A builder of small assembly machines needs a wide-opening pneumatic parallel gripper: two fingers that close on a part from both sides and hold it centred. It picks light, broad parts from trays indoors, in dry but dusty air. Its users do not want to grease it in service. About 3,000 are needed a year.

It replaces grippers on existing machines, so these interfaces are fixed:

- Mounting face: four M4 screws on 36 mm along the travel by 34 mm across; two M4 through screws 38 mm apart along the travel; an 18 mm spigot entering 1.5 mm; two 3 mm dowels 34 mm apart across the travel.
- One side: two M4 screws, 26 mm apart, 9 mm above the mounting face.
- Other side: two M5 air ports, 24 mm apart, 9 mm above the mounting face.
- Each finger: two M4 jaw screws, 20 mm apart, 39 mm above the mounting face.
- Optional slide-in magnetic switches, 6.2 mm wide.

| Need | Target or limit |
|---|---|
| Stroke | 20 mm total, 10 mm per finger |
| Between jaw seats | 56 mm closed, 76 mm open |
| Grip per finger at 0.5 MPa, 71 mm above mounting face | 14 N |
| Peak grip per finger at 0.6 MPa, at jaw screws | 22 N |
| Load each finger must carry, 71 mm up | 22 N |
| Payload | 0.14 kg |
| Speed and duty | 50 mm/s per finger, 60 cycles a minute |
| Air supply; proof pressure | 0.15 to 0.6 MPa; 1.2 MPa |
| Repeatability | 0.1 mm |
| Length closed / open | at most 90 / 110 mm |
| Width; height | at most 50 mm; 52 mm |
| Mass | at most 320 g |
| Works cost | about €100 |

# The design

**What the long jaws ask for**

The grip force is small, but it acts far from anything that can guide it. I put the cylinders 21 mm above the mounting face, so a grip point at 71 mm has a 50 mm lever. At 22 N that is 22 × 50 = 1,100 N mm on each finger. The guides must carry this moment without eating the grip force as friction.

The payload is mild. With a friction of 0.1 at the jaws, two fingers at 14 N hold 2 × 0.1 × 14 = 2.8 N, twice the weight of 0.14 kg.

**Fingers outside a short body**

One layout runs both fingers on a rail along the top. To carry the whole of each 10 mm finger with the jaw seats 76 mm apart, the rail must be 76 + 2 × 10 = 96 mm long. It stays that long when the gripper closes, and the limit is 90 mm.

I therefore hang the fingers on shafts that slide through a 51 mm body. The gripper is 80 mm long closed and 100 mm open, over the threaded shaft ends.

**Two pistons, so that the teeth rest**

One piston could drive one finger directly and the other through a gear. It would need about 28 N of grip, 8 N for guide friction and 5 N for seals: 41 N, or 82 mm² at 0.5 MPa. A 12 mm bore with a 6 mm rod just gives that, but half the grip would always pass through small teeth.

With a piston for each finger, the gear carries only the imbalance. Each cylinder has a 10 mm bore and a 6 mm through rod, so the area is 50 mm² both ways.

- At 0.5 MPa a piston gives 25 N. I estimate 5 N for the seals. The grip moment loads bushes 36 mm apart, and at a friction of 0.1 they take 2 × 0.1 × 14 × 50 / 36 = 4 N. About 16 N remain.
- An 8 mm bore with this rod has 22 mm² and gives 11 N before friction, which is too little.
- An 8 mm rod in the 10 mm bore gives 14 N before friction, also too little.
- A 5 mm shaft has half the bending stiffness and leaves no shoulder outside an M5 thread.

**The second shaft is the rack**

A finger on one round rod would turn, so each has a second shaft, diagonally below its piston rod: piston rod at y 10, z 21, and second shaft at y 9.1, z 8.5 on the opposite side. The second shafts carry rack teeth and mesh with one pinion between them. This centres the fingers without extra guides.

Teeth on the piston rods would save nothing, as the second shafts are needed anyway, and the pistons fill the middle of those rods. A rocking lever of 9.1 mm radius would swing about 30 degrees each way and need slots that wear into play.

The pinion has module 0.5 and 26 teeth. The even count lets both racks be one piece, which helps the cost. Eleven tooth gaps cover the stroke and stay 2 mm short of the bushes. If one piston fails to push at 0.6 MPa, the pinion sees up to 30 × 6.5 = 195 N mm.

**Clamping a finger to two shafts**

Each shaft ends in a shoulder, a 4.98 mm shank and an M5 thread. The nut, at 1.5 N m above its own drag, pulls about 1,500 N. The shoulder has only 7.2 mm² and bears 210 MPa from the nut and about 60 more from the jaw. An aluminium finger yields at about that, so a hardened washer spreads it.

Under nut and jaw load together, the most stressed section is the 3.9 mm thread relief. If one shaft took the whole 1,100 N mm, bending would add 189 MPa to 126 MPa of preload. The cold-drawn stainless bar yields at 400 MPa.

Rack teeth must stand square to the pinion. A 2 mm cross pin in each rack lies in a slot of the finger and takes the nut's torque. The 2.25 mm slot lets the rack roll about 1.2 degrees before the pin flexes; the pinion's 0.08 mm backlash is there to absorb it.

**Air to four rooms from two ports**

The pistons move oppositely, so each port must feed opposite ends of the two cylinders. Outside hoses would need four ports, and the machine offers two connections. I drill the passages into the body.

A riser leads from each port to the nearer cylinder. Two galleries run along a ridge on the top, and short drillings join each to opposite ends of the two cylinders. The small passages are 2.25 mm across, or 4 mm². At 50 mm/s both pistons together draw 5 cm³/s, so the air moves at only 1.3 m/s. Pressed steel balls close the open ends.

The gallery wall beside a through hole is only 0.85 mm. At 1.2 MPa it sees about 1.2 × 2.8 / (2 × 0.85) = 2 MPa.

**How the pieces are made at 3,000 a year**

- The body is a sawn length of 6063 extrusion. The die gives the cylinders, rack bores, switch grooves and ridge at once, where milling from block would cut each one. The cost aim decides this. The section must stay constant, so everything else is drilled or milled. Anodising gives the seals a hard bore.
- Fingers are milled from 6061 flat bar, with all features reached from two sides.
- Racks and piston rods are turned from 303 bar and ground to 5.96 mm. The piston is one with its rod, so both journals can be ground in one holding.
- Rod covers, magnet seats, washers and the pinion cover are turned. The pinion is hobbed from C45 and hardened.
- Seal covers are stamped from steel strip; bumpers are die-cut from NBR sheet.

**Bought parts**

Wrapped steel-backed acetal bushes guide all four shafts. NBR seals, O-rings and scrapers keep air in and dust out. A ring magnet on each piston works the switches. Circlips, dowel pins, nuts and balls are standard. The valve, throttles, hoses and switch cables belong to the machine.

**Assembly and service**

Balls, rack bushes and pinion pin are pressed into the body. The dressed piston rods go in, then covers and rings, then racks, and last the scrapers, so that no tooth passes a lip. Fingers and nuts follow. With both fingers pushed shut on their bumpers the racks are in time, and the pinion drops in from below under its cover and circlip. All sliding faces are greased as they go in. Rod seals can be changed by removing a finger and springing out the rings.

**Check against the brief**

- Stroke 20 mm, seats 56 and 76 mm: met.
- Grip 14 N: about 16 N calculated; friction is estimated, to be tested.
- Peak 22 N at the jaw screws: (30 − 5) / (1 + 0.2 × 18 / 36) = 22.7 N, a thin margin of 3% on estimated friction; to be tested, and the bore must grow if it falls short.
- Load of 22 N at 71 mm: the static sum gives 315 MPa at the worst shaft section against 400 MPa. Not yet shown: tightening torsion, the notch at the relief and fatigue must be worked out before release.
- Payload 0.14 kg: met by calculation at 0.5 MPa and a friction of 0.1, for gentle moves.
- Speed and duty: two strokes take 0.4 s of each second; to be tested.
- Supply from 0.15 MPa: 7.5 N against 5 N of seal friction; to be tested.
- Proof at 1.2 MPa: stresses in the metal are low, but the piston and rod seals are rated for only 1 MPa, so this isn't met. Seals rated for 1.2 MPa must replace them, or their maker must agree to the proof test; they and the ten ball plugs are to be tested.
- Repeatability 0.1 mm: still open. The 0.08 mm backlash of each mesh lets one finger shift up to 0.16 mm against the other, so it holds only if the play is taken up the same way each time. That is to be tested; if it fails, the backlash and the rack pin's slot must shrink.
- Length 80 / 100 mm, width 44 mm, height 46 mm, against 90 / 110, 50 and 52 mm: met.
- Mass 280 g against 320 g: met.
- Mounting, ports, jaw screws and switch width: met, but a spigot of the full 1.5 mm just touches the circlip. That leaves no room for its tolerance and stays open: the circlip groove must move deeper.
- Dust, and no greasing in service: scrapers, dust lips and grease are fitted; life is to be tested.
- Works cost €100: not costed, so still open until the pieces are priced. Extrusion, common racks and standard bought parts serve it.

Weak spots I accept: the body needs four tilted drilling set-ups and has walls under 1 mm, and the rack pin's roll uses up much of the pinion's backlash. Whether the mesh still runs free at the worst tolerances is yet to be calculated.

design.py (build123d, millimetres) builds the pieces and their assembly, and ends with product, the parts list, where each made piece names the folder of its shop programs. Its other words: bodies: what moves as one, the first standing still; joins: how the copies of a body hold; joints: a tree, each at 0 in the pose drawn; flexible: thin and springy; stops: copies that meet at the end of a range; couples: gears, screws, belts and cables; cables: drawn only; order: each copy with the way it comes from, and how far; show: about six seconds of the product at work; yearly: how many are made in a year; spec: the ratings, loads, sizes and flows of such a product; drives: what moves each axis; tools: tool points with their payload.

FILE: design.py
"""Wide-opening pneumatic parallel gripper: two cylinders of 10 mm bore, 20 mm total stroke, fingers centred by racks and a pinion."""

from math import acos, cos, degrees, pi, radians, sin, sqrt, tan

from build123d import *


# Stroke
STROKE = 10  # of each finger
GAP_CLOSED = 56
OPENED = 0.8
FINGER_X = GAP_CLOSED / 2 + OPENED
MID_STROKE = (GAP_CLOSED + STROKE) / 2  # from a finger to its piston's and its rack's middle

# Shaft lines
ROD_Y, ROD_Z = 10, 21
RACK_Y, RACK_Z = 9.1, 8.5
GUIDE_D = 6  # bore of the bushes
PLAY = 0.04  # of running and locating fits
LOOSE = 0.2  # of seats that locate nothing
SHAFT_D = GUIDE_D - PLAY

# Threads: major diameter, pitch, tap drill
M4, M5 = (4, 0.7, 3.3), (5, 0.8, 4.2)
SINK = 0.4  # countersink at a thread's mouth
LEAD, SMALL_EDGE = 0.3, 0.2  # lead-in chamfer, broken edge
DRILL_POINT = 118
GREASE = "lithium soap grease NLGI 2"  # for life, on bores, seals, bushes, teeth, and the pinion's pin and hubs

# Body: extruded section
BODY_L, BODY_W, BODY_H = 51, 44, 31
END_X = BODY_L / 2
CORNER_R, EDGE_R = 1, 0.4
RIDGE_W = 12.2
VEE_RIM_Y = 14  # outer rim of the V-grooves beside the ridge
VEE_DEPTH, FLANK_ANGLE = 2.8, 50  # the ridge's flanks stand square to the cross drillings
VEE_Y = RIDGE_W / 2 + VEE_DEPTH / tan(radians(FLANK_ANGLE))
SWITCH_PITCH, SWITCH_MOUTH = 8.5, 5.4
SWITCH_W, SWITCH_DEPTH, SWITCH_LIP = 6.4, 4.8, 1.5  # takes 6.2 wide slide-in magnetic switches
LINE_Z, LINE_R, LINE_DEPTH = 4.2, 1, 0.4  # fine groove along the foot

# Body: cylinders and rack bores
BORE_D, CHAMBER_L = 10, 32
SEAT_D, NOSE_L = 12, 1  # the seat locates a rod cover, whose nose stands in the end room
SEAT_DEPTH = END_X - CHAMBER_L / 2 - NOSE_L
END_ROOM_D, END_ROOM_X = 11, 10  # the air drillings open here, where the piston seal passes without touching
BORE_LEAD, BORE_LEAD_ANGLE = 0.4, 30  # leads the piston seal from the end room into the bore
RING_GROOVE_D, RING_GROOVE_W, RING_MARGIN = 12.6, 0.7, 0.8  # for a ring JV 12
RACK_BORE_D = 6.6
BUSH_D, BUSH_PRESS = 8, 0.03
SCRAPER_D, SCRAPER_T, SCRAPER_PRESS = 10, 2, 0.1
SCRAPER_DEPTH = 4  # of an open counterbore: the lip stays behind the spanner flats when the fingers are closed
RACK_BUSH_L = 6
RACK_SEAT_DEPTH = SCRAPER_DEPTH + RACK_BUSH_L

# Body: mounting
THROUGH_D, THROUGH_PITCH = 4.5, 38  # clearance for M4
SIDE_PITCH, SIDE_Z, SIDE_THREAD, SIDE_DRILL = 26, 9, 5, 7
MOUNT_X, MOUNT_Y, MOUNT_THREAD, MOUNT_DRILL = 36, 34, 8, 10.2  # four M4
DOWEL_D, DOWEL_DEPTH, SLOT_L = 3, 3, 4  # 3 H9 hole and slot for ISO 2338 pins
RECESS_D, RECESS_DEPTH = 18, 4.3  # 18 H9 locating recess, free down to the circlip
CLIP_Z, CLIP_GROOVE_D, CLIP_GROOVE_W = 1.5, 19, 1.1  # groove for DIN 472 18 x 1
POCKET_D, POCKET_DEPTH = 15, 11.6
PIN_D, PIN_L, PIN_SEAT, PIN_PRESS = 5, 14, 6, 0.03
PIN_DRILL_D, REAM_SHORT = 4.8, 0.7

# Body: air passages
PORT_PITCH, PORT_Z, PORT_THREAD, PORT_DRILL = 24, 9, 4.5, 6.6  # M5 x 0.8 ports: close at -x, open at +x
DROP_X = 14.5  # plug on the ridge's near side; the one on its far side stands over a port
CROSS_X = 14.7
FAR_CROSS_X = 11.5  # plug in the far flank
FLANK_DROP = 1.3  # of a plug in the ridge's flank, below the top
PLUG_D = 2.5
PLUG_PRESS, PLUG_EDGE = 0.03, 0.15  # each ball is pressed down a reamed seat until the step at its end stops it
RIDGE_PLUG_DEPTH = PLUG_D / 2  # of a ball's middle: it lies flush, and its seat ends short of the gallery
FOOT_PLUG_DEPTH = 1.8  # sunk below the mounting face
PASSAGE_D, CROSS_L, DROP_L = 2.25, 13.2, 8.5
RISER_Y, RISER_L = 14.5, 19  # from the mounting face, through a port, to the far cylinder

# Two galleries are drilled along the ridge from both ends. They fall toward the middle: over the ring grooves, then under the plugs' seats
GALLERY_Y, GALLERY_Z, GALLERY_FALL = 4.5, 28.1, 5  # the mouths, and the angle
GALLERY_D, GALLERY_OVERLAP = 2.8, 0.3
GALLERY_L = END_X / cos(radians(GALLERY_FALL)) + GALLERY_OVERLAP
GALLERY_PLUG_D, GALLERY_PLUG_DEPTH, GALLERY_PILOT_D, GALLERY_PILOT_L = 3.5, 2.3, 3.2, 4.5

# Each drilling from the ridge ends 1 mm or more inside a pocket beside its end room, away from the piston seal's path
AIR_POCKET_D, AIR_POCKET_W, AIR_POCKET_Y, AIR_POCKET_Z = 10, 3, 6.5, 19.5

# Finger
FINGER_W, FINGER_FOOT, FINGER_TOP = 34, 0.5, 46
FINGER_T, TIP_T, TIP_L = 10, 7, 15
FINGER_CORNER, FINGER_EDGE = 0.5, 0.3
JAW_PITCH, JAW_DROP = 20, 7  # two M4 for the user's jaw
NUT_POCKET_D, NUT_POCKET_DEPTH = 12.8, 4.9  # room for an 8 mm socket
PASS_D = 6.6  # clears the other finger's shafts

# Shafts
STUB_D, STUB_L = M5[0], 12
CLAMP_D = STUB_D + 0.02  # bore of finger and shoulder washer: it passes the crests of M5-6g with the shank's play
SHANK_D = CLAMP_D - PLAY
SHANK_L, RELIEF_W, RELIEF_D, THREAD_LEAD = 4.7, 1.3, 3.9, 0.6
SHOULDER_D = SHAFT_D - 0.1  # bears 210 MPa from the nut and 60 from the jaw; the cold-drawn bar yields at 400
UNDERCUT_D, UNDERCUT_W, UNDERCUT_FLAT = 4.5, 1, 0.3  # lets the shoulder washer seat
SHAFT_L = 2 * MID_STROKE  # from the shoulder to the free end
FLATS_AF, FLATS_W, FLATS_MARGIN = 5, 3.2, 0.8  # for a 5 mm spanner, 3 thick, with the fingers open
CENTRE_D, CENTRE_ANGLE = 2, 60  # a piston rod is ground between centres
WASHER_D, WASHER_T = 9, 1.5
SPRING_WASHER_D, SPRING_WASHER_BORE, SPRING_WASHER_T = 10, 5.3, 0.6  # JIS B 1251, tightened flat
NUT_AF, NUT_H, NUT_HEX_H = 8, 4.6, 3.6  # tightened to 1.5 N m over its prevailing torque

# A cross pin behind each rack's washer lies in a slot of the finger: it holds the teeth square and takes the nut's torque
KEY_D, KEY_L = 2, 12  # ISO 8734
KEY_HOLE_D = KEY_D + 0.02
KEY_SLOT_W = KEY_D + 0.25  # the shank alone locates the rack; the nut rolls it to the slot's flanks, and the pinion's backlash allows for that
KEY_ROOM = 0.3  # from the pin to the washer, and to the slot's floor
KEY_Z = WASHER_T + KEY_ROOM + KEY_D / 2  # from the shoulder
KEY_SLOT_L, KEY_SLOT_DEPTH = 13.6, KEY_Z + KEY_D / 2 + KEY_ROOM

# Piston, turned in one with its rod
BUMPER_D, BUMPER_BORE, BUMPER_T = 9, 5.5, 1.5
GROOVE_D, GROOVE_W = 5.6, 1.6  # hold the bumpers, and let the grinding wheel run out
STACK_L = CHAMBER_L - STROKE - 2 * BUMPER_T  # between the bumpers
PISTON_D, PISTON_L = BORE_D - LOOSE, 10
NECK_D, NECK_L = 8.2, 4  # leaves the air drillings open at the stroke's ends
PISTON_GROOVE_D, PISTON_LAND = 7, 3
PISTON_SEAL_W, PISTON_SEAL_WAIST, PISTON_SEAL_PRESS = 1.4, 1, 0.1  # slim and waisted, so that the pistons start below 1.5 bar
MAGNET_D, MAGNET_BORE, MAGNET_T, MAGNET_PLAY = 9.5, 7, 2.5, 0.25  # the bumper's blow passes the magnet by
MAGNET_STEP_D = MAGNET_BORE - 0.1
CARRIER_PRESS = 0.02  # of the magnet seat, which slips over the rod's tail onto a land
LAND_D = GUIDE_D + CARRIER_PRESS

# Places along a piston rod, from its shoulder
STACK_START, STACK_END = MID_STROKE - STACK_L / 2, MID_STROKE + STACK_L / 2
PISTON_START, PISTON_END = STACK_START + NECK_L, STACK_START + PISTON_L
PISTON_GROOVE = PISTON_START + PISTON_LAND
STEP_END = PISTON_END + MAGNET_T + MAGNET_PLAY
CARRIER_L = STACK_END - STEP_END
ROD_GROOVES = [(GROOVE_D, STACK_START - GROOVE_W), (PISTON_GROOVE_D, PISTON_GROOVE), (GROOVE_D, STEP_END), (GROOVE_D, STACK_END)]  # floor, start

# Rod cover
SEAL_COVER_D, SEAL_COVER_T = SEAT_D - LOOSE, 0.8  # closes the rod seal's open counterbore
COVER_D, NOSE_D = SEAT_D - 0.06, END_ROOM_D - 2 * LOOSE  # the cover grows 0.02 as the bush goes in
COVER_L = NOSE_L + SEAT_DEPTH - RING_MARGIN - RING_GROOVE_W - SEAL_COVER_T
COVER_BORE, ROD_BUSH_L = 6.8, 4
ORING_BORE, ORING_CORD, ORING_GROOVE_D, ORING_GROOVE_W, ORING_Z = 10, 1, 10.4, 1.3, 2.9
ROD_SEAL_D, ROD_SEAL_T, SEAL_DEPTH, DUST_LIP = 9, 2, 2.3, 0.3
LIP_PRESS = 0.15  # of a seal's lip, on its shaft and in its seat
RING_T, RING_WIDTH, RING_LUG, RING_EYE, RING_GAP = 0.6, 1.8, 2, 1, 28  # the gap as the angle to each eye

# Rack and pinion
MODULE, TEETH, PRESSURE_ANGLE, BACKLASH = 0.5, 26, 20, 0.08
PITCH_R, TOOTH_PITCH = MODULE * TEETH / 2, pi * MODULE
RACK_GAPS = 11
PINION_W, HUB_D, HUB_H, TOOTH_LEAD = 5, 10, 0.5, 0.4
PINION_L = PINION_W + 2 * HUB_H
END_FLOAT = 0.2  # of the pinion between pocket and cover: nothing presses on it
CLIP_T, CLIP_WIDTH, CLIP_LUG, CLIP_EYE, CLIP_GAP = 1, 2.2, 4.1, 2, 34  # DIN 472
LID_D, LID_T, LID_HOLE_DEPTH = RECESS_D - PLAY, 1.2, 2.1
LID_Z = CLIP_Z + CLIP_T
LID_H = POCKET_DEPTH - PINION_L - END_FLOAT - LID_Z
WAVE_D, WAVE_BORE, WAVE_T, WAVES = 17.5, 15, 0.2, 3  # stands still under the cover's rim
WAVE_FREE, WAVE_GAP = 1.1, RECESS_DEPTH - LID_Z - LID_T  # free and fitted height: about 8 N hold the cover against its circlip

BASE = (Align.CENTER, Align.CENTER, Align.MIN)


def mouth(at, out):
    """The place of a hole: its z axis points out of the metal."""
    return Plane(origin=at, z_dir=out).location


def leaning(x, y, z, lean):
    """The mouth of a drilling that runs down and leans toward +y by that angle."""
    return mouth((x, y, z), (0, -sin(radians(lean)), cos(radians(lean))))


FLANK_Y = RIDGE_W / 2 + FLANK_DROP / tan(radians(FLANK_ANGLE))
FLANK_Z = BODY_H - FLANK_DROP
PORT_X = PORT_PITCH / 2

# Mouth and length of each drilling, and the depth of its ball.
# Close: port, far bore's left room, near gallery, near bore's right room. Open: port, far bore's right room, far gallery, near bore's left room.
RISERS = [(mouth((end * PORT_X, RISER_Y, 0), (0, 0, -1)), RISER_L, FOOT_PLUG_DEPTH) for end in (-1, 1)]
CROSSES = [(leaning(-x, side * FLANK_Y, FLANK_Z, -side * FLANK_ANGLE), CROSS_L, RIDGE_PLUG_DEPTH) for x, side in ((CROSS_X, -1), (FAR_CROSS_X, 1))]
DROPS = [(mouth((x, side * GALLERY_Y, BODY_H), (0, 0, 1)), DROP_L, RIDGE_PLUG_DEPTH) for x, side in ((DROP_X, -1), (PORT_X, 1))]
PASSAGES = RISERS + CROSSES + DROPS
GALLERIES = [mouth((end * END_X, side * GALLERY_Y, GALLERY_Z), (end, 0, tan(radians(GALLERY_FALL)))) for end in (1, -1) for side in (-1, 1)]
AIR_POCKETS = [(-CROSS_X, 1), (-FAR_CROSS_X, -1), (DROP_X, -1), (PORT_X, 1)]  # x, and the cylinder's side
PORTS = [mouth((end * PORT_X, BODY_W / 2, PORT_Z), (0, 1, 0)) for end in (-1, 1)]
SIDE_HOLES = [mouth((end * SIDE_PITCH / 2, -BODY_W / 2, SIDE_Z), (0, -1, 0)) for end in (-1, 1)]


def half_section(*points):
    """The sketch that a round feature is revolved from, through points (diameter, z)."""
    with BuildSketch(Plane.XZ, mode=Mode.PRIVATE) as half:
        with BuildLine():
            Polyline([(d / 2, z) for d, z in points], close=True)
        make_face()
    return half.sketch


def room(*points):
    """The room of a round hole below z = 0, through points (diameter, depth) from its mouth to its axis."""
    with BuildPart(mode=Mode.PRIVATE) as hole:
        revolve(half_section((0, 1), (points[0][0], 1), *((d, -depth) for d, depth in points)), Axis.Z)
    return hole.part


def point_length(d, angle=DRILL_POINT):
    return d / 2 / tan(radians(angle / 2))


def drilled(d, depth):
    """The end of a drilled hole."""
    return (d, depth), (0, depth + point_length(d))


def tapped(thread, length, drill_depth):
    d, _, core = thread
    return room((d + 2 * SINK, 0), (d, SINK), (d, length), (core, length), *drilled(core, drill_depth))


def seat_length(ball, pilot, depth):
    """From a passage's mouth to the step that stops a ball with its middle at that depth."""
    return depth + sqrt(ball**2 - pilot**2) / 2


def ball_seat(ball, pilot, depth):
    """The mouth of an air passage: a chamfer, the reamed seat and its step."""
    seat, step = ball - PLUG_PRESS, seat_length(ball, pilot, depth)
    return (seat + 4 * PLUG_EDGE, -PLUG_EDGE), (seat, PLUG_EDGE), (seat, step), (pilot, step)


def body_section():
    """The extrusion's outline, in y and z."""
    side = BODY_W / 2
    with BuildSketch(mode=Mode.PRIVATE) as section:
        with BuildLine():
            half = [(side, 0), (side, BODY_H), (VEE_RIM_Y, BODY_H), (VEE_Y, BODY_H - VEE_DEPTH), (RIDGE_W / 2, BODY_H)]
            Polyline(half + [(-y, z) for y, z in reversed(half)], close=True)
        make_face()
        fillet([v for v in section.vertices() if abs(v.X) == side], CORNER_R)
        fillet([v for v in section.vertices() if abs(v.X) <= VEE_RIM_Y], EDGE_R)
        with Locations((0, ROD_Z)):
            with GridLocations(BODY_W, SWITCH_PITCH, 2, 2):
                Rectangle(2 * SWITCH_DEPTH, SWITCH_MOUTH, mode=Mode.SUBTRACT)
            with GridLocations(BODY_W - SWITCH_DEPTH - SWITCH_LIP, SWITCH_PITCH, 2, 2):
                RectangleRounded(SWITCH_DEPTH - SWITCH_LIP, SWITCH_W, EDGE_R, mode=Mode.SUBTRACT)
        fillet([v for v in section.vertices() if abs(v.X) > side - EDGE_R and abs(v.Y - ROD_Z) < SWITCH_PITCH], EDGE_R)
        with Locations((0, LINE_Z)), GridLocations(BODY_W + 2 * (LINE_R - LINE_DEPTH), 0, 2, 1):
            Circle(LINE_R, mode=Mode.SUBTRACT)
    return section.sketch


def make_body():
    ring_end, room_end = RING_MARGIN + RING_GROOVE_W, END_X - END_ROOM_X
    lead_end = room_end + BORE_LEAD / tan(radians(BORE_LEAD_ANGLE))
    cylinder_end = room((SEAT_D + 2 * LEAD, 0), (SEAT_D, LEAD), (SEAT_D, RING_MARGIN), (RING_GROOVE_D, RING_MARGIN), (RING_GROOVE_D, ring_end), (SEAT_D, ring_end),
                        (SEAT_D, SEAT_DEPTH), (END_ROOM_D, SEAT_DEPTH), (END_ROOM_D, room_end), (BORE_D + 2 * BORE_LEAD, room_end), (BORE_D, lead_end), (0, lead_end))
    rack_end = room((SCRAPER_D + 2 * LEAD, 0), (SCRAPER_D, LEAD), (SCRAPER_D, SCRAPER_DEPTH), (BUSH_D + 2 * LEAD, SCRAPER_DEPTH), (BUSH_D, SCRAPER_DEPTH + LEAD),
                    (BUSH_D, RACK_SEAT_DEPTH), (0, RACK_SEAT_DEPTH))
    half_gallery = room(*ball_seat(GALLERY_PLUG_D, GALLERY_PILOT_D, GALLERY_PLUG_DEPTH), (GALLERY_PILOT_D, GALLERY_PILOT_L),
                        (GALLERY_D, GALLERY_PILOT_L + point_length(GALLERY_PILOT_D - GALLERY_D)), *drilled(GALLERY_D, GALLERY_L))
    pin_d, pin_end = PIN_D - PIN_PRESS, POCKET_DEPTH + PIN_SEAT
    pinion_pocket = room((RECESS_D + 2 * LEAD, 0), (RECESS_D, LEAD), (RECESS_D, CLIP_Z), (CLIP_GROOVE_D, CLIP_Z), (CLIP_GROOVE_D, CLIP_Z + CLIP_GROOVE_W),
                         (RECESS_D, CLIP_Z + CLIP_GROOVE_W), (RECESS_D, RECESS_DEPTH), (POCKET_D, RECESS_DEPTH), (POCKET_D, POCKET_DEPTH),
                         (pin_d + 2 * LEAD, POCKET_DEPTH), (pin_d, POCKET_DEPTH + LEAD), (pin_d, pin_end), (PIN_DRILL_D, pin_end), *drilled(PIN_DRILL_D, pin_end + REAM_SHORT))
    below = Plane.XY.reverse()
    with BuildPart() as body:
        extrude(Plane.YZ * body_section(), amount=END_X, both=True)
        # Cylinders and rack bores
        with BuildSketch(Plane.YZ):
            with Locations((-ROD_Y, ROD_Z), (ROD_Y, ROD_Z)):
                Circle(BORE_D / 2)
            with Locations((-RACK_Y, RACK_Z), (RACK_Y, RACK_Z)):
                Circle(RACK_BORE_D / 2)
        extrude(amount=END_X, both=True, mode=Mode.SUBTRACT)
        for y, z, seat in ((ROD_Y, ROD_Z, cylinder_end), (RACK_Y, RACK_Z, rack_end)):
            with Locations([mouth((end * END_X, side * y, z), (end, 0, 0)) for end in (1, -1) for side in (1, -1)]):
                add(seat, mode=Mode.SUBTRACT)
        # Mounting face
        with Locations(below):
            add(pinion_pocket, mode=Mode.SUBTRACT)
            with GridLocations(MOUNT_X, MOUNT_Y, 2, 2):
                add(tapped(M4, MOUNT_THREAD, MOUNT_DRILL), mode=Mode.SUBTRACT)
        with BuildSketch():
            with Locations((0, -MOUNT_Y / 2)):
                Circle(DOWEL_D / 2)
            with Locations((0, MOUNT_Y / 2)):
                SlotOverall(SLOT_L, DOWEL_D, rotation=90)
        extrude(amount=DOWEL_DEPTH, mode=Mode.SUBTRACT)
        with GridLocations(THROUGH_PITCH, 0, 2, 1):
            Hole(THROUGH_D / 2)
        # Side threads, ports and air passages
        with Locations(SIDE_HOLES):
            add(tapped(M4, SIDE_THREAD, SIDE_DRILL), mode=Mode.SUBTRACT)
        with Locations(PORTS):
            add(tapped(M5, PORT_THREAD, PORT_DRILL), mode=Mode.SUBTRACT)
        for x, side in AIR_POCKETS:
            with BuildSketch(Plane.YZ.offset(x)):
                SlotArc(Edge.make_line((side * ROD_Y, ROD_Z), (side * AIR_POCKET_Y, AIR_POCKET_Z)), AIR_POCKET_D)
            extrude(amount=AIR_POCKET_W / 2, both=True, mode=Mode.SUBTRACT)
        with Locations(GALLERIES):
            add(half_gallery, mode=Mode.SUBTRACT)
        for place, length, depth in PASSAGES:
            with Locations(place):
                add(room(*ball_seat(PLUG_D, PASSAGE_D, depth), *drilled(PASSAGE_D, length)), mode=Mode.SUBTRACT)
    return body.part


# A finger's holes, in y and z: its own shafts lie on one diagonal, the other finger's on the other.
OWN_SHAFTS = [(-ROD_Y, ROD_Z), (RACK_Y, RACK_Z)]
OTHER_SHAFTS = [(-y, z) for y, z in OWN_SHAFTS]
JAW_HOLES = [(side * JAW_PITCH / 2, FINGER_TOP - JAW_DROP) for side in (-1, 1)]
NUT_SEAT = FINGER_T - NUT_POCKET_DEPTH
WASHER_POCKET_D = WASHER_D + LOOSE


def make_finger():
    def through(d, length, edge):
        return room((d + 2 * edge, 0), (d, edge), (d, length - edge), (d + 2 * edge, length), (0, length))

    def inside(spots):
        return [mouth((0, y, z), (-1, 0, 0)) for y, z in spots]

    clamp_hole = room((WASHER_POCKET_D, 0), (WASHER_POCKET_D, WASHER_T), (CLAMP_D + 2 * LEAD, WASHER_T), (CLAMP_D, WASHER_T + LEAD), (CLAMP_D, NUT_SEAT),
                      (NUT_POCKET_D, NUT_SEAT), (NUT_POCKET_D, FINGER_T), (0, FINGER_T))
    with BuildPart() as finger:
        with BuildSketch(Plane.YZ) as plate:
            with Locations((0, FINGER_FOOT)):
                Rectangle(FINGER_W, FINGER_TOP - FINGER_FOOT, align=(Align.CENTER, Align.MIN))
            chamfer(plate.vertices(), FINGER_CORNER)
        extrude(amount=FINGER_T)
        with Locations((TIP_T, 0, FINGER_TOP - TIP_L)):
            Box(FINGER_T, FINGER_W, TIP_L, align=(Align.MIN, Align.CENTER, Align.MIN), mode=Mode.SUBTRACT)
        faces = finger.faces().sort_by(Axis.X)
        chamfer(faces[0].edges() + faces[-1].edges(), FINGER_EDGE)
        with Locations(inside(OWN_SHAFTS)):
            add(clamp_hole, mode=Mode.SUBTRACT)
        # The slot for the rack's pin, and its lead-in
        for edge, depth, taper in ((0, KEY_SLOT_DEPTH, 0), (LEAD, LEAD, 45)):
            with BuildSketch(Plane.YZ):
                with Locations((RACK_Y, RACK_Z)):
                    SlotOverall(KEY_SLOT_L + 2 * edge, KEY_SLOT_W + 2 * edge)
            extrude(amount=depth, taper=taper, mode=Mode.SUBTRACT)
        with Locations(inside(OTHER_SHAFTS)):
            add(through(PASS_D, FINGER_T, LEAD), mode=Mode.SUBTRACT)
        with Locations(inside(JAW_HOLES)):
            add(through(M4[0], TIP_T, SINK), mode=Mode.SUBTRACT)
    return finger.part


def shaft_section(*middle):
    """The half section of a shaft with its shoulder at z = 0 and its M5 end above; middle is what lies between its journals."""
    thread_start = SHANK_L + RELIEF_W
    return half_section((0, STUB_L), (STUB_D - 2 * THREAD_LEAD, STUB_L), (STUB_D, STUB_L - THREAD_LEAD), (STUB_D, thread_start), (RELIEF_D, thread_start),
                        (RELIEF_D, SHANK_L), (SHANK_D - 2 * SMALL_EDGE, SHANK_L), (SHANK_D, SHANK_L - SMALL_EDGE), (SHANK_D, UNDERCUT_W), (UNDERCUT_D, UNDERCUT_FLAT),
                        (UNDERCUT_D, 0), (SHOULDER_D, 0), (SHAFT_D, -SMALL_EDGE), *middle, (SHAFT_D, LEAD - SHAFT_L), (SHAFT_D - 2 * LEAD, -SHAFT_L), (0, -SHAFT_L))


def spanner_flats(turn):
    """What two flats take off a shaft, seen along it."""
    with BuildSketch(mode=Mode.PRIVATE) as flats:
        with PolarLocations((FLATS_AF + GUIDE_D) / 2, 2, start_angle=turn):
            Rectangle(GUIDE_D, GUIDE_D)
    return flats.sketch


def make_rack():
    pitch_line, flank = PITCH_R - RACK_Y, tan(radians(PRESSURE_ANGLE))
    root, top = 1.25 * MODULE, -MODULE
    with BuildPart() as rack:
        revolve(shaft_section(), Axis.Z)
        extrude(Plane.XY.offset(-FLATS_MARGIN) * spanner_flats(0), amount=-FLATS_W, mode=Mode.SUBTRACT)
        with BuildSketch(Plane.YZ):
            with Locations((pitch_line, -MID_STROKE)), GridLocations(0, TOOTH_PITCH, 1, RACK_GAPS):
                Polygon(*[(depth, way * (TOOTH_PITCH / 4 - depth * flank)) for depth, way in ((top, -1), (root, -1), (root, 1), (top, 1))], align=None)
        extrude(amount=GUIDE_D, both=True, mode=Mode.SUBTRACT)
        with Locations(mouth((0, SHANK_D / 2, KEY_Z), (0, 1, 0))):
            CounterSinkHole(KEY_HOLE_D / 2, KEY_HOLE_D / 2 + SMALL_EDGE, counter_sink_angle=90)
    return rack.part


def make_piston_rod():
    piston = [(SHAFT_D, STACK_START), (NECK_D - 2 * SMALL_EDGE, STACK_START), (NECK_D, STACK_START + SMALL_EDGE), (NECK_D, PISTON_START),
              (PISTON_D - 2 * LEAD, PISTON_START), (PISTON_D, PISTON_START + LEAD), (PISTON_D, PISTON_END - LEAD), (PISTON_D - 2 * LEAD, PISTON_END),
              (MAGNET_STEP_D, PISTON_END), (MAGNET_STEP_D, STEP_END), (LAND_D, STEP_END), (LAND_D, STACK_END), (SHAFT_D, STACK_END)]
    with BuildPart() as rod:
        revolve(shaft_section(*((d, -z) for d, z in piston)), Axis.Z)
        for floor, start in ROD_GROOVES:
            with BuildSketch(Plane.XY.offset(-start)):
                Circle(BORE_D / 2)
                Circle(floor / 2, mode=Mode.SUBTRACT)
            extrude(amount=-GROOVE_W, mode=Mode.SUBTRACT)
        extrude(Plane.XY.offset(-FLATS_MARGIN) * spanner_flats(90), amount=-FLATS_W, mode=Mode.SUBTRACT)
        with Locations(mouth((0, 0, STUB_L), (0, 0, 1)), mouth((0, 0, -SHAFT_L), (0, 0, -1))):
            add(room((CENTRE_D, 0), (0, point_length(CENTRE_D, CENTRE_ANGLE))), mode=Mode.SUBTRACT)
    return rod.part


def make_magnet_seat():
    """Its flange, which shuts the magnet in, stands on z = 0."""
    flange = CARRIER_L - NECK_L
    with BuildPart() as seat:
        revolve(half_section((GUIDE_D, LEAD), (GUIDE_D + 2 * LEAD, 0), (PISTON_D - 2 * LEAD, 0), (PISTON_D, LEAD), (PISTON_D, flange - LEAD), (PISTON_D - 2 * LEAD, flange),
                             (NECK_D, flange), (NECK_D, CARRIER_L - SMALL_EDGE), (NECK_D - 2 * SMALL_EDGE, CARRIER_L), (GUIDE_D + 2 * LEAD, CARRIER_L),
                             (GUIDE_D, CARRIER_L - LEAD)), Axis.Z)
    return seat.part


def make_rod_cover():
    with BuildPart() as cover:
        revolve(half_section((0, 0), (NOSE_D - 2 * LEAD, 0), (NOSE_D, LEAD), (NOSE_D, NOSE_L), (COVER_D - 2 * SMALL_EDGE, NOSE_L), (COVER_D, NOSE_L + SMALL_EDGE),
                             (COVER_D, COVER_L - SMALL_EDGE), (COVER_D - 2 * SMALL_EDGE, COVER_L), (0, COVER_L)), Axis.Z)
        Hole(COVER_BORE / 2)
        for place, d, depth in ((Plane.XY.reverse(), BUSH_D, ROD_BUSH_L), (Plane.XY.offset(COVER_L), ROD_SEAL_D, SEAL_DEPTH)):
            with Locations(place):
                add(room((d + 2 * LEAD, 0), (d, LEAD), (d, depth), (0, depth)), mode=Mode.SUBTRACT)
        with BuildSketch(Plane.XY.offset(ORING_Z)):
            Circle(SEAT_D / 2)
            Circle(ORING_GROOVE_D / 2, mode=Mode.SUBTRACT)
        extrude(amount=ORING_GROOVE_W, mode=Mode.SUBTRACT)
    return cover.part


def make_pinion():
    base_r, root_r, tip_r = PITCH_R * cos(radians(PRESSURE_ANGLE)), PITCH_R - 1.25 * MODULE, PITCH_R + MODULE

    def involute(r):
        return tan(acos(base_r / r)) - acos(base_r / r)

    def flank(r, way):
        angle = (TOOTH_PITCH / 2 - BACKLASH) / 2 / PITCH_R + involute(PITCH_R) - involute(max(r, base_r))
        return r * cos(angle), way * r * sin(angle)

    radii = [base_r + (tip_r - base_r) * k / 4 for k in range(5)]
    with BuildSketch(mode=Mode.PRIVATE) as tooth:
        with BuildLine():
            for way in (1, -1):
                Spline([flank(r, way) for r in radii])
            Polyline(flank(base_r, 1), flank(root_r - MODULE, 1), flank(root_r - MODULE, -1), flank(base_r, -1))
            ThreePointArc(flank(tip_r, 1), (tip_r, 0), flank(tip_r, -1))
        make_face()
    bore = PIN_D + PLAY
    with BuildPart() as pinion:
        with BuildSketch(Plane.XY.offset(HUB_H)):
            Circle(root_r)
            with PolarLocations(0, TEETH):
                add(tooth.sketch)
        extrude(amount=PINION_W)
        # The teeth's ends are chamfered, to slide into both racks.
        small, large = 2 * (tip_r - TOOTH_LEAD), 2 * (tip_r + TOOTH_LEAD)
        revolve(half_section((0, HUB_H), (small, HUB_H), (large, HUB_H + 2 * TOOTH_LEAD), (large, HUB_H + PINION_W - 2 * TOOTH_LEAD), (small, HUB_H + PINION_W),
                             (0, HUB_H + PINION_W)), Axis.Z, mode=Mode.INTERSECT)
        Cylinder(HUB_D / 2, PINION_L, align=BASE)
        Hole(bore / 2)
        chamfer([e for e in pinion.edges().filter_by(GeomType.CIRCLE) if e.radius < bore / 2 + PLAY], LEAD)
    return pinion.part


def make_pinion_cover():
    hole = PIN_D + PLAY
    with BuildPart() as cover:
        revolve(half_section((0, 0), (LID_D, 0), (LID_D, LID_T - LEAD), (LID_D - 2 * LEAD, LID_T), (HUB_D, LID_T), (HUB_D, LID_H),
                             (hole + 2 * LEAD, LID_H), (hole, LID_H - LEAD), (hole, LID_H - LID_HOLE_DEPTH), (0, LID_H - LID_HOLE_DEPTH)), Axis.Z)
    return cover.part


def make_ring(outside, bore, height):
    with BuildPart() as ring:
        Cylinder(outside / 2, height, align=BASE)
        Hole(bore / 2)
    return ring.part


def make_shoulder_washer():
    return make_ring(WASHER_D, CLAMP_D, WASHER_T)


def make_seal_cover():
    return make_ring(SEAL_COVER_D, COVER_BORE, SEAL_COVER_T)


def make_bumper():
    return make_ring(BUMPER_D, BUMPER_BORE, BUMPER_T)


def make_bush(length):
    with BuildPart() as bush:
        Cylinder((BUSH_D + BUSH_PRESS) / 2, length, align=BASE)
        chamfer(bush.edges().filter_by(GeomType.CIRCLE), LEAD)
        Hole(GUIDE_D / 2)
    return bush.part


def make_o_ring(bore, cord):
    with BuildPart() as ring:
        Torus((bore + cord) / 2, cord / 2)
    return ring.part


def make_piston_seal():
    height = (BORE_D - PISTON_GROOVE_D) / 2 + 2 * PISTON_SEAL_PRESS
    with BuildPart() as seal:
        with BuildSketch(Plane.XZ):
            with Locations(((BORE_D + PISTON_GROOVE_D) / 4, 0)):
                SlotOverall(height, PISTON_SEAL_W)
                with GridLocations(0, PISTON_SEAL_WAIST + height / 2, 1, 2):
                    Circle(height / 4, mode=Mode.SUBTRACT)
        revolve(axis=Axis.Z)
    return seal.part


def make_wave_washer():
    """At its free height, about z = 0."""
    turns = [2 * pi * k / (8 * WAVES) for k in range(8 * WAVES)]
    rims = [Edge.make_spline([Vector(d / 2 * cos(t), d / 2 * sin(t), ((WAVE_FREE - WAVE_T) * cos(WAVES * t) - WAVE_T) / 2) for t in turns], periodic=True)
            for d in (WAVE_BORE, WAVE_D)]
    with BuildPart() as washer:
        add(Solid.extrude(Face.make_surface_from_curves(*rims), (0, 0, WAVE_T)))
    return washer.part


def make_rod_seal():
    """A U-cup with its heel on z = 0 and its lips toward the pressure below, and a dust lip above."""
    inner, outer = GUIDE_D - 2 * LIP_PRESS, ROD_SEAL_D + 2 * LIP_PRESS
    with BuildPart() as seal:
        revolve(half_section((inner, -ROD_SEAL_T), (6.6, -ROD_SEAL_T), (7.2, -1), (7.8, -1), (8.4, -ROD_SEAL_T), (outer, -ROD_SEAL_T), (ROD_SEAL_D, -0.6), (ROD_SEAL_D, 0),
                             (6.7, 0), (6.4, DUST_LIP), (inner, DUST_LIP), (6.1, -0.5)), Axis.Z)
    return seal.part


def make_scraper():
    inner, outer = GUIDE_D - 2 * LIP_PRESS, SCRAPER_D + SCRAPER_PRESS
    with BuildPart() as scraper:
        revolve(half_section((6.4, 0), (outer - 2 * SMALL_EDGE, 0), (outer, SMALL_EDGE), (outer, SCRAPER_T), (8.4, SCRAPER_T), (7.8, 1), (6.5, SCRAPER_T),
                             (inner, SCRAPER_T), (6.4, 0.8)), Axis.Z)
    return scraper.part


def make_circlip(outside, thickness, width, lug, eye, gap_angle):
    """A ring for a bore as it sits in its groove, with its gap toward +x."""
    with BuildPart() as clip:
        with BuildSketch():
            Circle(outside / 2)
            with Locations((width / 5, 0)):
                Circle(outside / 2 - width * 4 / 5, mode=Mode.SUBTRACT)
            eyes = PolarLocations((outside - lug) / 2 - 0.1, 2, -gap_angle, 2 * gap_angle, endpoint=True).local_locations
            Polygon((0, 0), *((outside * cos(radians(a)), outside * sin(radians(a))) for a in (-gap_angle, gap_angle)), align=None, mode=Mode.SUBTRACT)
            with Locations(eyes):
                Circle(lug / 2)
                Circle(eye / 2, mode=Mode.SUBTRACT)
        extrude(amount=thickness)
    return clip.part


def make_locknut():
    corner_d = NUT_AF / cos(radians(30))
    with BuildPart() as nut:
        with BuildSketch():
            RegularPolygon(NUT_AF / 2, 6, major_radius=False)
        extrude(amount=NUT_H)
        crown = NUT_AF - SMALL_EDGE
        revolve(half_section((0, 0), (crown, 0), (corner_d + SMALL_EDGE, SINK), (corner_d + SMALL_EDGE, NUT_HEX_H - SINK), (crown, NUT_HEX_H), (crown, NUT_H - SINK),
                             (crown - 2 * SINK, NUT_H), (0, NUT_H)), Axis.Z, mode=Mode.INTERSECT)
        Hole(M5[0] / 2)
    return nut.part


def make_pin(d, length, edge):
    with BuildPart() as pin:
        Cylinder(d / 2, length, align=BASE)
        chamfer(pin.edges().filter_by(GeomType.CIRCLE), edge)
    return pin.part


def make_ball(d):
    with BuildPart() as ball:
        Sphere(d / 2)
    return ball.part

if __name__ == "__main__":
    body, finger, rack, piston_rod = make_body(), make_finger(), make_rack(), make_piston_rod()
    magnet_seat, rod_cover, seal_cover, bumper = make_magnet_seat(), make_rod_cover(), make_seal_cover(), make_bumper()
    pinion, pinion_cover, shoulder_washer = make_pinion(), make_pinion_cover(), make_shoulder_washer()
    locknut, rod_seal, scraper = make_locknut(), make_rod_seal(), make_scraper()
    pinion_pin, rack_pin = make_pin(PIN_D, PIN_L, LEAD), make_pin(KEY_D, KEY_L, SMALL_EDGE)
    rod_bush, rack_bush = make_bush(ROD_BUSH_L), make_bush(RACK_BUSH_L)
    magnet = make_ring(MAGNET_D, MAGNET_BORE, MAGNET_T)
    spring_washer = make_ring(SPRING_WASHER_D, SPRING_WASHER_BORE, SPRING_WASHER_T)
    wave_washer = make_wave_washer()
    piston_seal, cover_o_ring = make_piston_seal(), make_o_ring(ORING_BORE, ORING_CORD)
    cover_ring = make_circlip(RING_GROOVE_D, RING_T, RING_WIDTH, RING_LUG, RING_EYE, RING_GAP)
    pinion_circlip = make_circlip(CLIP_GROOVE_D, CLIP_T, CLIP_WIDTH, CLIP_LUG, CLIP_EYE, CLIP_GAP)
    passage_plug, gallery_plug = make_ball(PLUG_D), make_ball(GALLERY_PLUG_D)

    # The left half is the right half turned about z. On a shaft line, z points out of the body.
    halves = [Rot(0, 0, 0), Rot(0, 0, 180)]
    rods, racks = ([half * Pos(FINGER_X, y, z) * Rot(0, 90, 0) for half in halves] for y, z in OWN_SHAFTS)
    shaft_ends = [rods[0], racks[0], rods[1], racks[1]]
    covers = [half * Pos(CHAMBER_L / 2, side * ROD_Y, ROD_Z) * Rot(0, 90, 0) for half in halves for side in (-1, 1)]
    rack_mouths = [half * Pos(END_X, side * RACK_Y, RACK_Z) * Rot(0, 90, 0) for half in halves for side in (-1, 1)]
    pinion_turn = 90 + degrees((MID_STROKE - FINGER_X) / PITCH_R)

    assembly = Compound(children=[
        Location() * body,  # Body-1
        *[half * Pos(FINGER_X, 0, 0) * finger for half in halves],  # Finger
        *[place * rack for place in racks],  # Rack
        *[place * Pos(0, -KEY_L / 2, KEY_Z) * Rot(-90, 0, 0) * rack_pin for place in racks],  # Rack pin
        *[place * piston_rod for place in rods],  # Piston rod
        *[place * Pos(0, 0, -PISTON_GROOVE - GROOVE_W / 2) * piston_seal for place in rods],  # Piston seal
        *[place * Pos(0, 0, -STEP_END) * magnet for place in rods],  # Magnet
        *[place * Pos(0, 0, -STEP_END) * Rot(180, 0, 0) * magnet_seat for place in rods],  # Magnet seat
        *[place * Pos(0, 0, z) * bumper for place in rods for z in (-STACK_START, -STACK_END - BUMPER_T)],  # Bumper
        *[place * rod_cover for place in covers],  # Rod cover
        *[place * rod_bush for place in covers],  # Rod bush
        *[place * Pos(0, 0, COVER_L) * rod_seal for place in covers],  # Rod seal
        *[place * Pos(0, 0, COVER_L) * seal_cover for place in covers],  # Seal cover
        *[place * Pos(0, 0, ORING_Z + ORING_GROOVE_W / 2) * cover_o_ring for place in covers],  # Cover O-ring
        *[place * Pos(0, 0, COVER_L + SEAL_COVER_T) * cover_ring for place in covers],  # Cover ring
        *[place * Pos(0, 0, -RACK_SEAT_DEPTH) * rack_bush for place in rack_mouths],  # Rack bush
        *[place * Pos(0, 0, -SCRAPER_DEPTH) * scraper for place in rack_mouths],  # Rack scraper
        *[place * shoulder_washer for place in shaft_ends],  # Shoulder washer
        *[place * Pos(0, 0, NUT_SEAT) * spring_washer for place in shaft_ends],  # Spring washer
        *[place * Pos(0, 0, NUT_SEAT + SPRING_WASHER_T) * locknut for place in shaft_ends],  # Locknut
        Pos(0, 0, POCKET_DEPTH - PINION_L - END_FLOAT / 2) * Rot(0, 0, pinion_turn) * pinion,  # Pinion-1
        Pos(0, 0, POCKET_DEPTH + PIN_SEAT - PIN_L) * pinion_pin,  # Pinion pin-1
        Pos(0, 0, RECESS_DEPTH - WAVE_GAP / 2) * wave_washer,  # Wave washer-1
        Pos(0, 0, LID_Z) * pinion_cover,  # Pinion cover-1
        Pos(0, 0, CLIP_Z) * Rot(0, 0, -90) * pinion_circlip,  # Pinion circlip-1
        *[place * Pos(0, 0, -depth) * passage_plug for place, _, depth in PASSAGES],  # Passage plug
        *[place * Pos(0, 0, -GALLERY_PLUG_DEPTH) * gallery_plug for place in GALLERIES],  # Gallery plug
    ])


def copies(name, *numbers):
    return [f"{name}-{n}" for n in numbers]


def finger_link(n):
    """All that moves with finger n."""
    singles = ("Finger", "Rack", "Rack pin", "Piston rod", "Piston seal", "Magnet", "Magnet seat")
    pairs = ("Bumper", "Shoulder washer", "Spring washer", "Locknut")
    return [f"{name}-{n}" for name in singles] + [copy for name in pairs for copy in copies(name, 2 * n - 1, 2 * n)]


def put(what, way, travel):
    return {"put": what, "from": list(way), "travel": travel}


def piston_group(n, out):
    """All that piston rod n carries; out is the way to its finger. Seal and bumpers are stretched over a cone into their grooves."""
    back = (-out, 0, 0)
    return {"group": f"piston {n}", "steps": [
        {"put": copies("Piston rod", n)}, *[put(copies(name, n), back, 38) for name in ("Piston seal", "Magnet", "Magnet seat")],
        put(copies("Bumper", 2 * n), back, 26), put(copies("Bumper", 2 * n - 1), (out, 0, 0), 38)]}


def cover_group(n, out):
    back = (-out, 0, 0)
    return {"group": f"cover {n}", "steps": [
        {"put": copies("Rod cover", n)}, put(copies("Rod bush", n), back, 6), put(copies("Rod seal", n), (out, 0, 0), 4), put(copies("Cover O-ring", n), back, 5)]}


RIGHT, LEFT, BELOW = (1, 0, 0), (-1, 0, 0), (0, 0, -1)
ENDS = ((RIGHT, (1, 2)), (LEFT, (3, 4)))
TRAVEL = [-OPENED, STROKE - OPENED]
GRIP, GRIP_PEAK, GRIP_OUT = 14, 22, 40  # N at 5 bar and that far beyond the step; N at 6 bar, close in
PRESSURE, PROOF = 6, 12  # bar
GRIP_Z = FINGER_TOP - TIP_L + GRIP_OUT
ANODISED, STAINLESS = "satin anodised aluminium", "polished stainless steel"
STUB_THREAD = [{"male": True, "d": M5[0], "pitch": M5[1], "from": [0, 0, STUB_L], "to": [0, 0, SHANK_L + RELIEF_W]}]

product = {
    "name": "Wide-opening pneumatic parallel gripper, bore 10, stroke 20",
    "yearly": 3000,
    "pieces": {
        "Body": {"folder": "body", "material": "aluminium 6063-T6", "finish": ANODISED},
        "Finger": {"folder": "finger", "material": "aluminium 6061-T6", "finish": ANODISED},
        "Rack": {"folder": "rack", "material": "stainless steel 303", "finish": STAINLESS, "threads": STUB_THREAD},  # cold-drawn bar, EN 10088-3 2H, EN 10278 h9
        "Piston rod": {"folder": "piston_rod", "material": "stainless steel 303", "finish": STAINLESS, "threads": STUB_THREAD},  # cold-drawn bar, EN 10088-3 2H
        "Magnet seat": {"folder": "magnet_seat", "material": "brass C360", "finish": "brass"},
        "Rod cover": {"folder": "rod_cover", "material": "aluminium 6061-T6", "finish": "aluminium"},
        "Seal cover": {"folder": "seal_cover", "material": "steel DC01", "finish": "nickel"},
        "Bumper": {"folder": "bumper", "material": "rubber NBR", "finish": "#d9b36a rubber"},
        "Pinion": {"folder": "pinion", "material": "steel C45", "finish": "blackened steel"},
        "Pinion cover": {"folder": "pinion_cover", "material": "free-cutting steel 11SMnPb30", "finish": "nickel"},
        "Shoulder washer": {"folder": "shoulder_washer", "material": "stainless steel 420", "finish": "stainless steel"},
        "Rack pin": {"bought": f"hardened and ground dowel pin ISO 8734 {KEY_D} m6 x {KEY_L}", "material": "bearing steel 100Cr6", "finish": "steel", "grams": 0.29},
        "Magnet": {"bought": "NdFeB ring magnet 9.5 x 7 x 2.5, axial, nickel plated", "material": "neodymium", "finish": "nickel", "grams": 0.6},
        "Piston seal": {"bought": f"double-acting pneumatic piston seal 10 x 7 x 1.4, NBR, 10 bar, with {GREASE}", "material": "rubber NBR", "finish": "black rubber", "grams": 0.06},
        "Cover O-ring": {"bought": f"ORING {ORING_BORE}x{ORING_CORD}", "material": "rubber NBR", "finish": "black rubber"},
        "Rod seal": {"bought": f"pneumatic rod seal with dust lip 6 x 9 x 2, NBR, 10 bar, with {GREASE}", "material": "rubber NBR", "finish": "black rubber", "grams": 0.08},
        "Rack scraper": {"bought": f"press-in rod scraper G 6 x 10 x 2, NBR on a steel ring, with {GREASE}", "material": "rubber NBR", "finish": "black rubber", "grams": 0.2},
        "Rod bush": {"bought": f"wrapped plain bush ISO 3547 6 x 8 x 4, steel-backed polyacetal, with {GREASE}", "material": "steel-backed acetal", "finish": "bronze", "grams": 0.55},
        "Rack bush": {"bought": f"wrapped plain bush ISO 3547 6 x 8 x 6, steel-backed polyacetal, with {GREASE}", "material": "steel-backed acetal", "finish": "bronze", "grams": 0.85},
        "Cover ring": {"bought": "internal circlip, inverted type JV 12 x 0.6", "material": "spring steel", "finish": "nickel", "grams": 0.25, "flexible": True},
        "Pinion circlip": {"bought": "internal circlip DIN 472 18 x 1", "material": "spring steel", "finish": "nickel", "grams": 0.75, "flexible": True},
        "Pinion pin": {"bought": "hardened and ground dowel pin ISO 8734 5 m6 x 14", "material": "bearing steel 100Cr6", "finish": "steel", "grams": 2.1},
        "Wave washer": {"bought": "wave washer 15 x 17.5 x 0.2, three waves, free height 1.1", "material": "spring steel", "finish": "blackened steel", "grams": 0.1, "flexible": True},
        "Spring washer": {"bought": "conical spring washer JIS B 1251 M5, 5.3 x 10 x 0.6", "material": "spring steel", "finish": "nickel", "grams": 0.27},
        "Locknut": {"bought": "all-metal prevailing torque locknut M5, 8 across flats x 4.6", "material": "steel", "finish": "blackened steel", "grams": 1.2,
                    "threads": [{"male": False, "d": M5[0], "pitch": M5[1], "from": [0, 0, 0], "to": [0, 0, NUT_H]}]},
        "Passage plug": {"bought": f"BALL {PLUG_D}", "finish": STAINLESS},
        "Gallery plug": {"bought": f"BALL {GALLERY_PLUG_D}", "finish": STAINLESS},
    },
    "bodies": {"body": ["Body-1"], "right finger": finger_link(1), "left finger": finger_link(2), "pinion": ["Pinion-1"]},
    "joins": [
        *[[copy, "Body-1", "press"] for copy in (*copies("Passage plug", 1, 2, 3, 4, 5, 6), *copies("Gallery plug", 1, 2, 3, 4), "Pinion pin-1")],
        *[[copy, "Body-1", "press"] for name in ("Rack bush", "Rack scraper") for copy in copies(name, 1, 2, 3, 4)],
        *[[f"Rod bush-{n}", f"Rod cover-{n}", "press"] for n in (1, 2, 3, 4)],
        *[[copy, "Body-1", "snap"] for copy in (*copies("Cover ring", 1, 2, 3, 4), "Pinion circlip-1")],  # squeezed with pliers, and sprung into their grooves
        *[[copy, f"Piston rod-{n}", "press"] for n in (1, 2) for copy in (f"Magnet seat-{n}", *copies("Bumper", 2 * n - 1, 2 * n))],
    ],
    "joints": [
        {"name": "right finger", "type": "slide", "on": "body", "moves": "right finger", "at": [0, -ROD_Y, ROD_Z], "axis": RIGHT, "range": TRAVEL},
        {"name": "pinion", "type": "hinge", "on": "body", "moves": "pinion", "at": [0, 0, RACK_Z], "axis": BELOW, "range": [degrees(x / PITCH_R) for x in TRAVEL]},
        {"name": "left finger", "type": "slide", "on": "body", "moves": "left finger", "at": [0, ROD_Y, ROD_Z], "axis": LEFT, "range": TRAVEL},
    ],
    "couples": [
        {"follows": "pinion", "drive": "right finger", "ratio": degrees(1 / PITCH_R), "between": ["Pinion-1", "Rack-1"]},
        {"follows": "left finger", "drive": "pinion", "ratio": radians(PITCH_R), "between": ["Rack-2", "Pinion-1"]},
    ],
    "stops": [  # each bumper meets its rod cover and the end of the bush that lies flush in it
        {"joint": "right finger", "at": TRAVEL[0], "between": ["Bumper-2", "Rod cover-4"]},
        {"joint": "right finger", "at": TRAVEL[1], "between": ["Bumper-1", "Rod cover-1"]},
        {"joint": "left finger", "at": TRAVEL[0], "between": ["Bumper-4", "Rod cover-2"]},
        {"joint": "left finger", "at": TRAVEL[1], "between": ["Bumper-3", "Rod cover-3"]},
    ],
    # Each piston has 50 mm2: 25 N at 5 bar and 30 N at 6 bar. Greased, the seals take 5 N, and the bushes 4 N at the rated grip point: 16 N are left, and it starts at 1 bar.
    "drives": [{"joint": joint, "by": ["Body-1", piston], "rated": GRIP, "peak": GRIP_PEAK, "speed": 50, "brake": False}
               for joint, piston in (("right finger", "Piston rod-1"), ("left finger", "Piston rod-2"))],
    "tools": [{"on": "Finger-1", "at": [FINGER_X, 0, FINGER_TOP - JAW_DROP], "payload_kg": 0.14}],
    # Supply: filtered air at 1.5 to 6 bar from an outside 5/2 valve, 1 cm3 swept a stroke, through the two M5 ports and the body's drillings.
    # There is no electric part: valve, stop circuit and the optional switches, which the piston magnets work, belong to the machine.
    "cables": [],
    "order": [
        {"put": ["Body-1"]},
        # Each ball is pressed along its drilling until it meets its step.
        *[put([f"Passage plug-{n}"], place.z_axis.direction, 5) for n, (place, _, _) in enumerate(PASSAGES, 1)],
        *[put(copies(name, *numbers), way, travel) for name, travel in (("Gallery plug", 5), ("Rack bush", 12)) for way, numbers in ENDS],
        put(["Pinion pin-1"], BELOW, 18),
        # From here on, every bore, seal, bush and tooth is greased as it goes in.
        piston_group(1, 1), put(["@piston 1"], RIGHT, SHAFT_L),
        piston_group(2, -1), put(["@piston 2"], LEFT, SHAFT_L),
        # A thin sleeve guards each rod seal and scraper on its way over thread and flats. The scrapers follow the racks, so no tooth passes a lip.
        *[step for way, numbers in ENDS for n in numbers
          for step in (cover_group(n, way[0]), put([f"@cover {n}"], way, 28), put([f"Seal cover-{n}"], way, 20), put([f"Cover ring-{n}"], way, 20))],
        put(["Rack-1"], RIGHT, SHAFT_L), put(["Rack-2"], LEFT, SHAFT_L),
        *[put(copies("Rack scraper", *numbers), way, 22) for way, numbers in ENDS],
        # The nuts are tightened before the pinion is in: a rack is held by its pin, a piston rod by its flats.
        *[step for n, (way, numbers) in enumerate(ENDS, 1) for step in (
            put(copies("Shoulder washer", *numbers), way, 14), put([f"Rack pin-{n}"], (0, way[0], 0), KEY_L), put([f"Finger-{n}"], way, 14),
            put(copies("Spring washer", *numbers), way, 8), put(copies("Locknut", *numbers), way, 8))],
        # Both fingers are pushed shut onto their bumpers, which times the racks; the pinion is turned until it drops in.
        *[put([copy], BELOW, 14) for copy in ("Pinion-1", "Wave washer-1", "Pinion cover-1", "Pinion circlip-1")],
    ],
    "show": [
        {"move": {"right finger": TRAVEL[1]}, "seconds": 1.2}, {"move": {"right finger": TRAVEL[0]}, "seconds": 1.2},
        {"move": {"right finger": TRAVEL[1]}, "seconds": 0.8}, {"move": {"right finger": TRAVEL[0]}, "seconds": 0.8},
        {"move": {"right finger": TRAVEL[1]}, "seconds": 0.8}, {"move": {"right finger": 0}, "seconds": 1.2},
    ],
    "spec": {
        "size": [2 * (FINGER_X + STUB_L), BODY_W, FINGER_TOP], "grams": 280,
        "mates": [["Body-1", "M5"], ["Body-1", "M4"], ["Finger-1", "M4"], ["Finger-2", "M4"]],
        "work": [{"drive": "right finger", "by": "fluid", "out": "left finger", "travel": STROKE, "newtons": GRIP, "rated": 25}],
        "loads": [{"on": "Finger-1", "newtons": GRIP_PEAK, "way": RIGHT, "at": [FINGER_X, 0, GRIP_Z]},
                  {"on": "Finger-2", "newtons": GRIP_PEAK, "way": LEFT, "at": [-FINGER_X, 0, GRIP_Z]},
                  {"in": "Body-1", "bar": PROOF}],
        "flows": [{"of": "air", "bar": PRESSURE, "in": [end * PORT_X, BODY_W / 2 - 1, PORT_Z], "out": [-end * DROP_X, -ROD_Y, ROD_Z + (BORE_D + NECK_D) / 4], "bore": 1}
                  for end in (-1, 1)],
    },
}
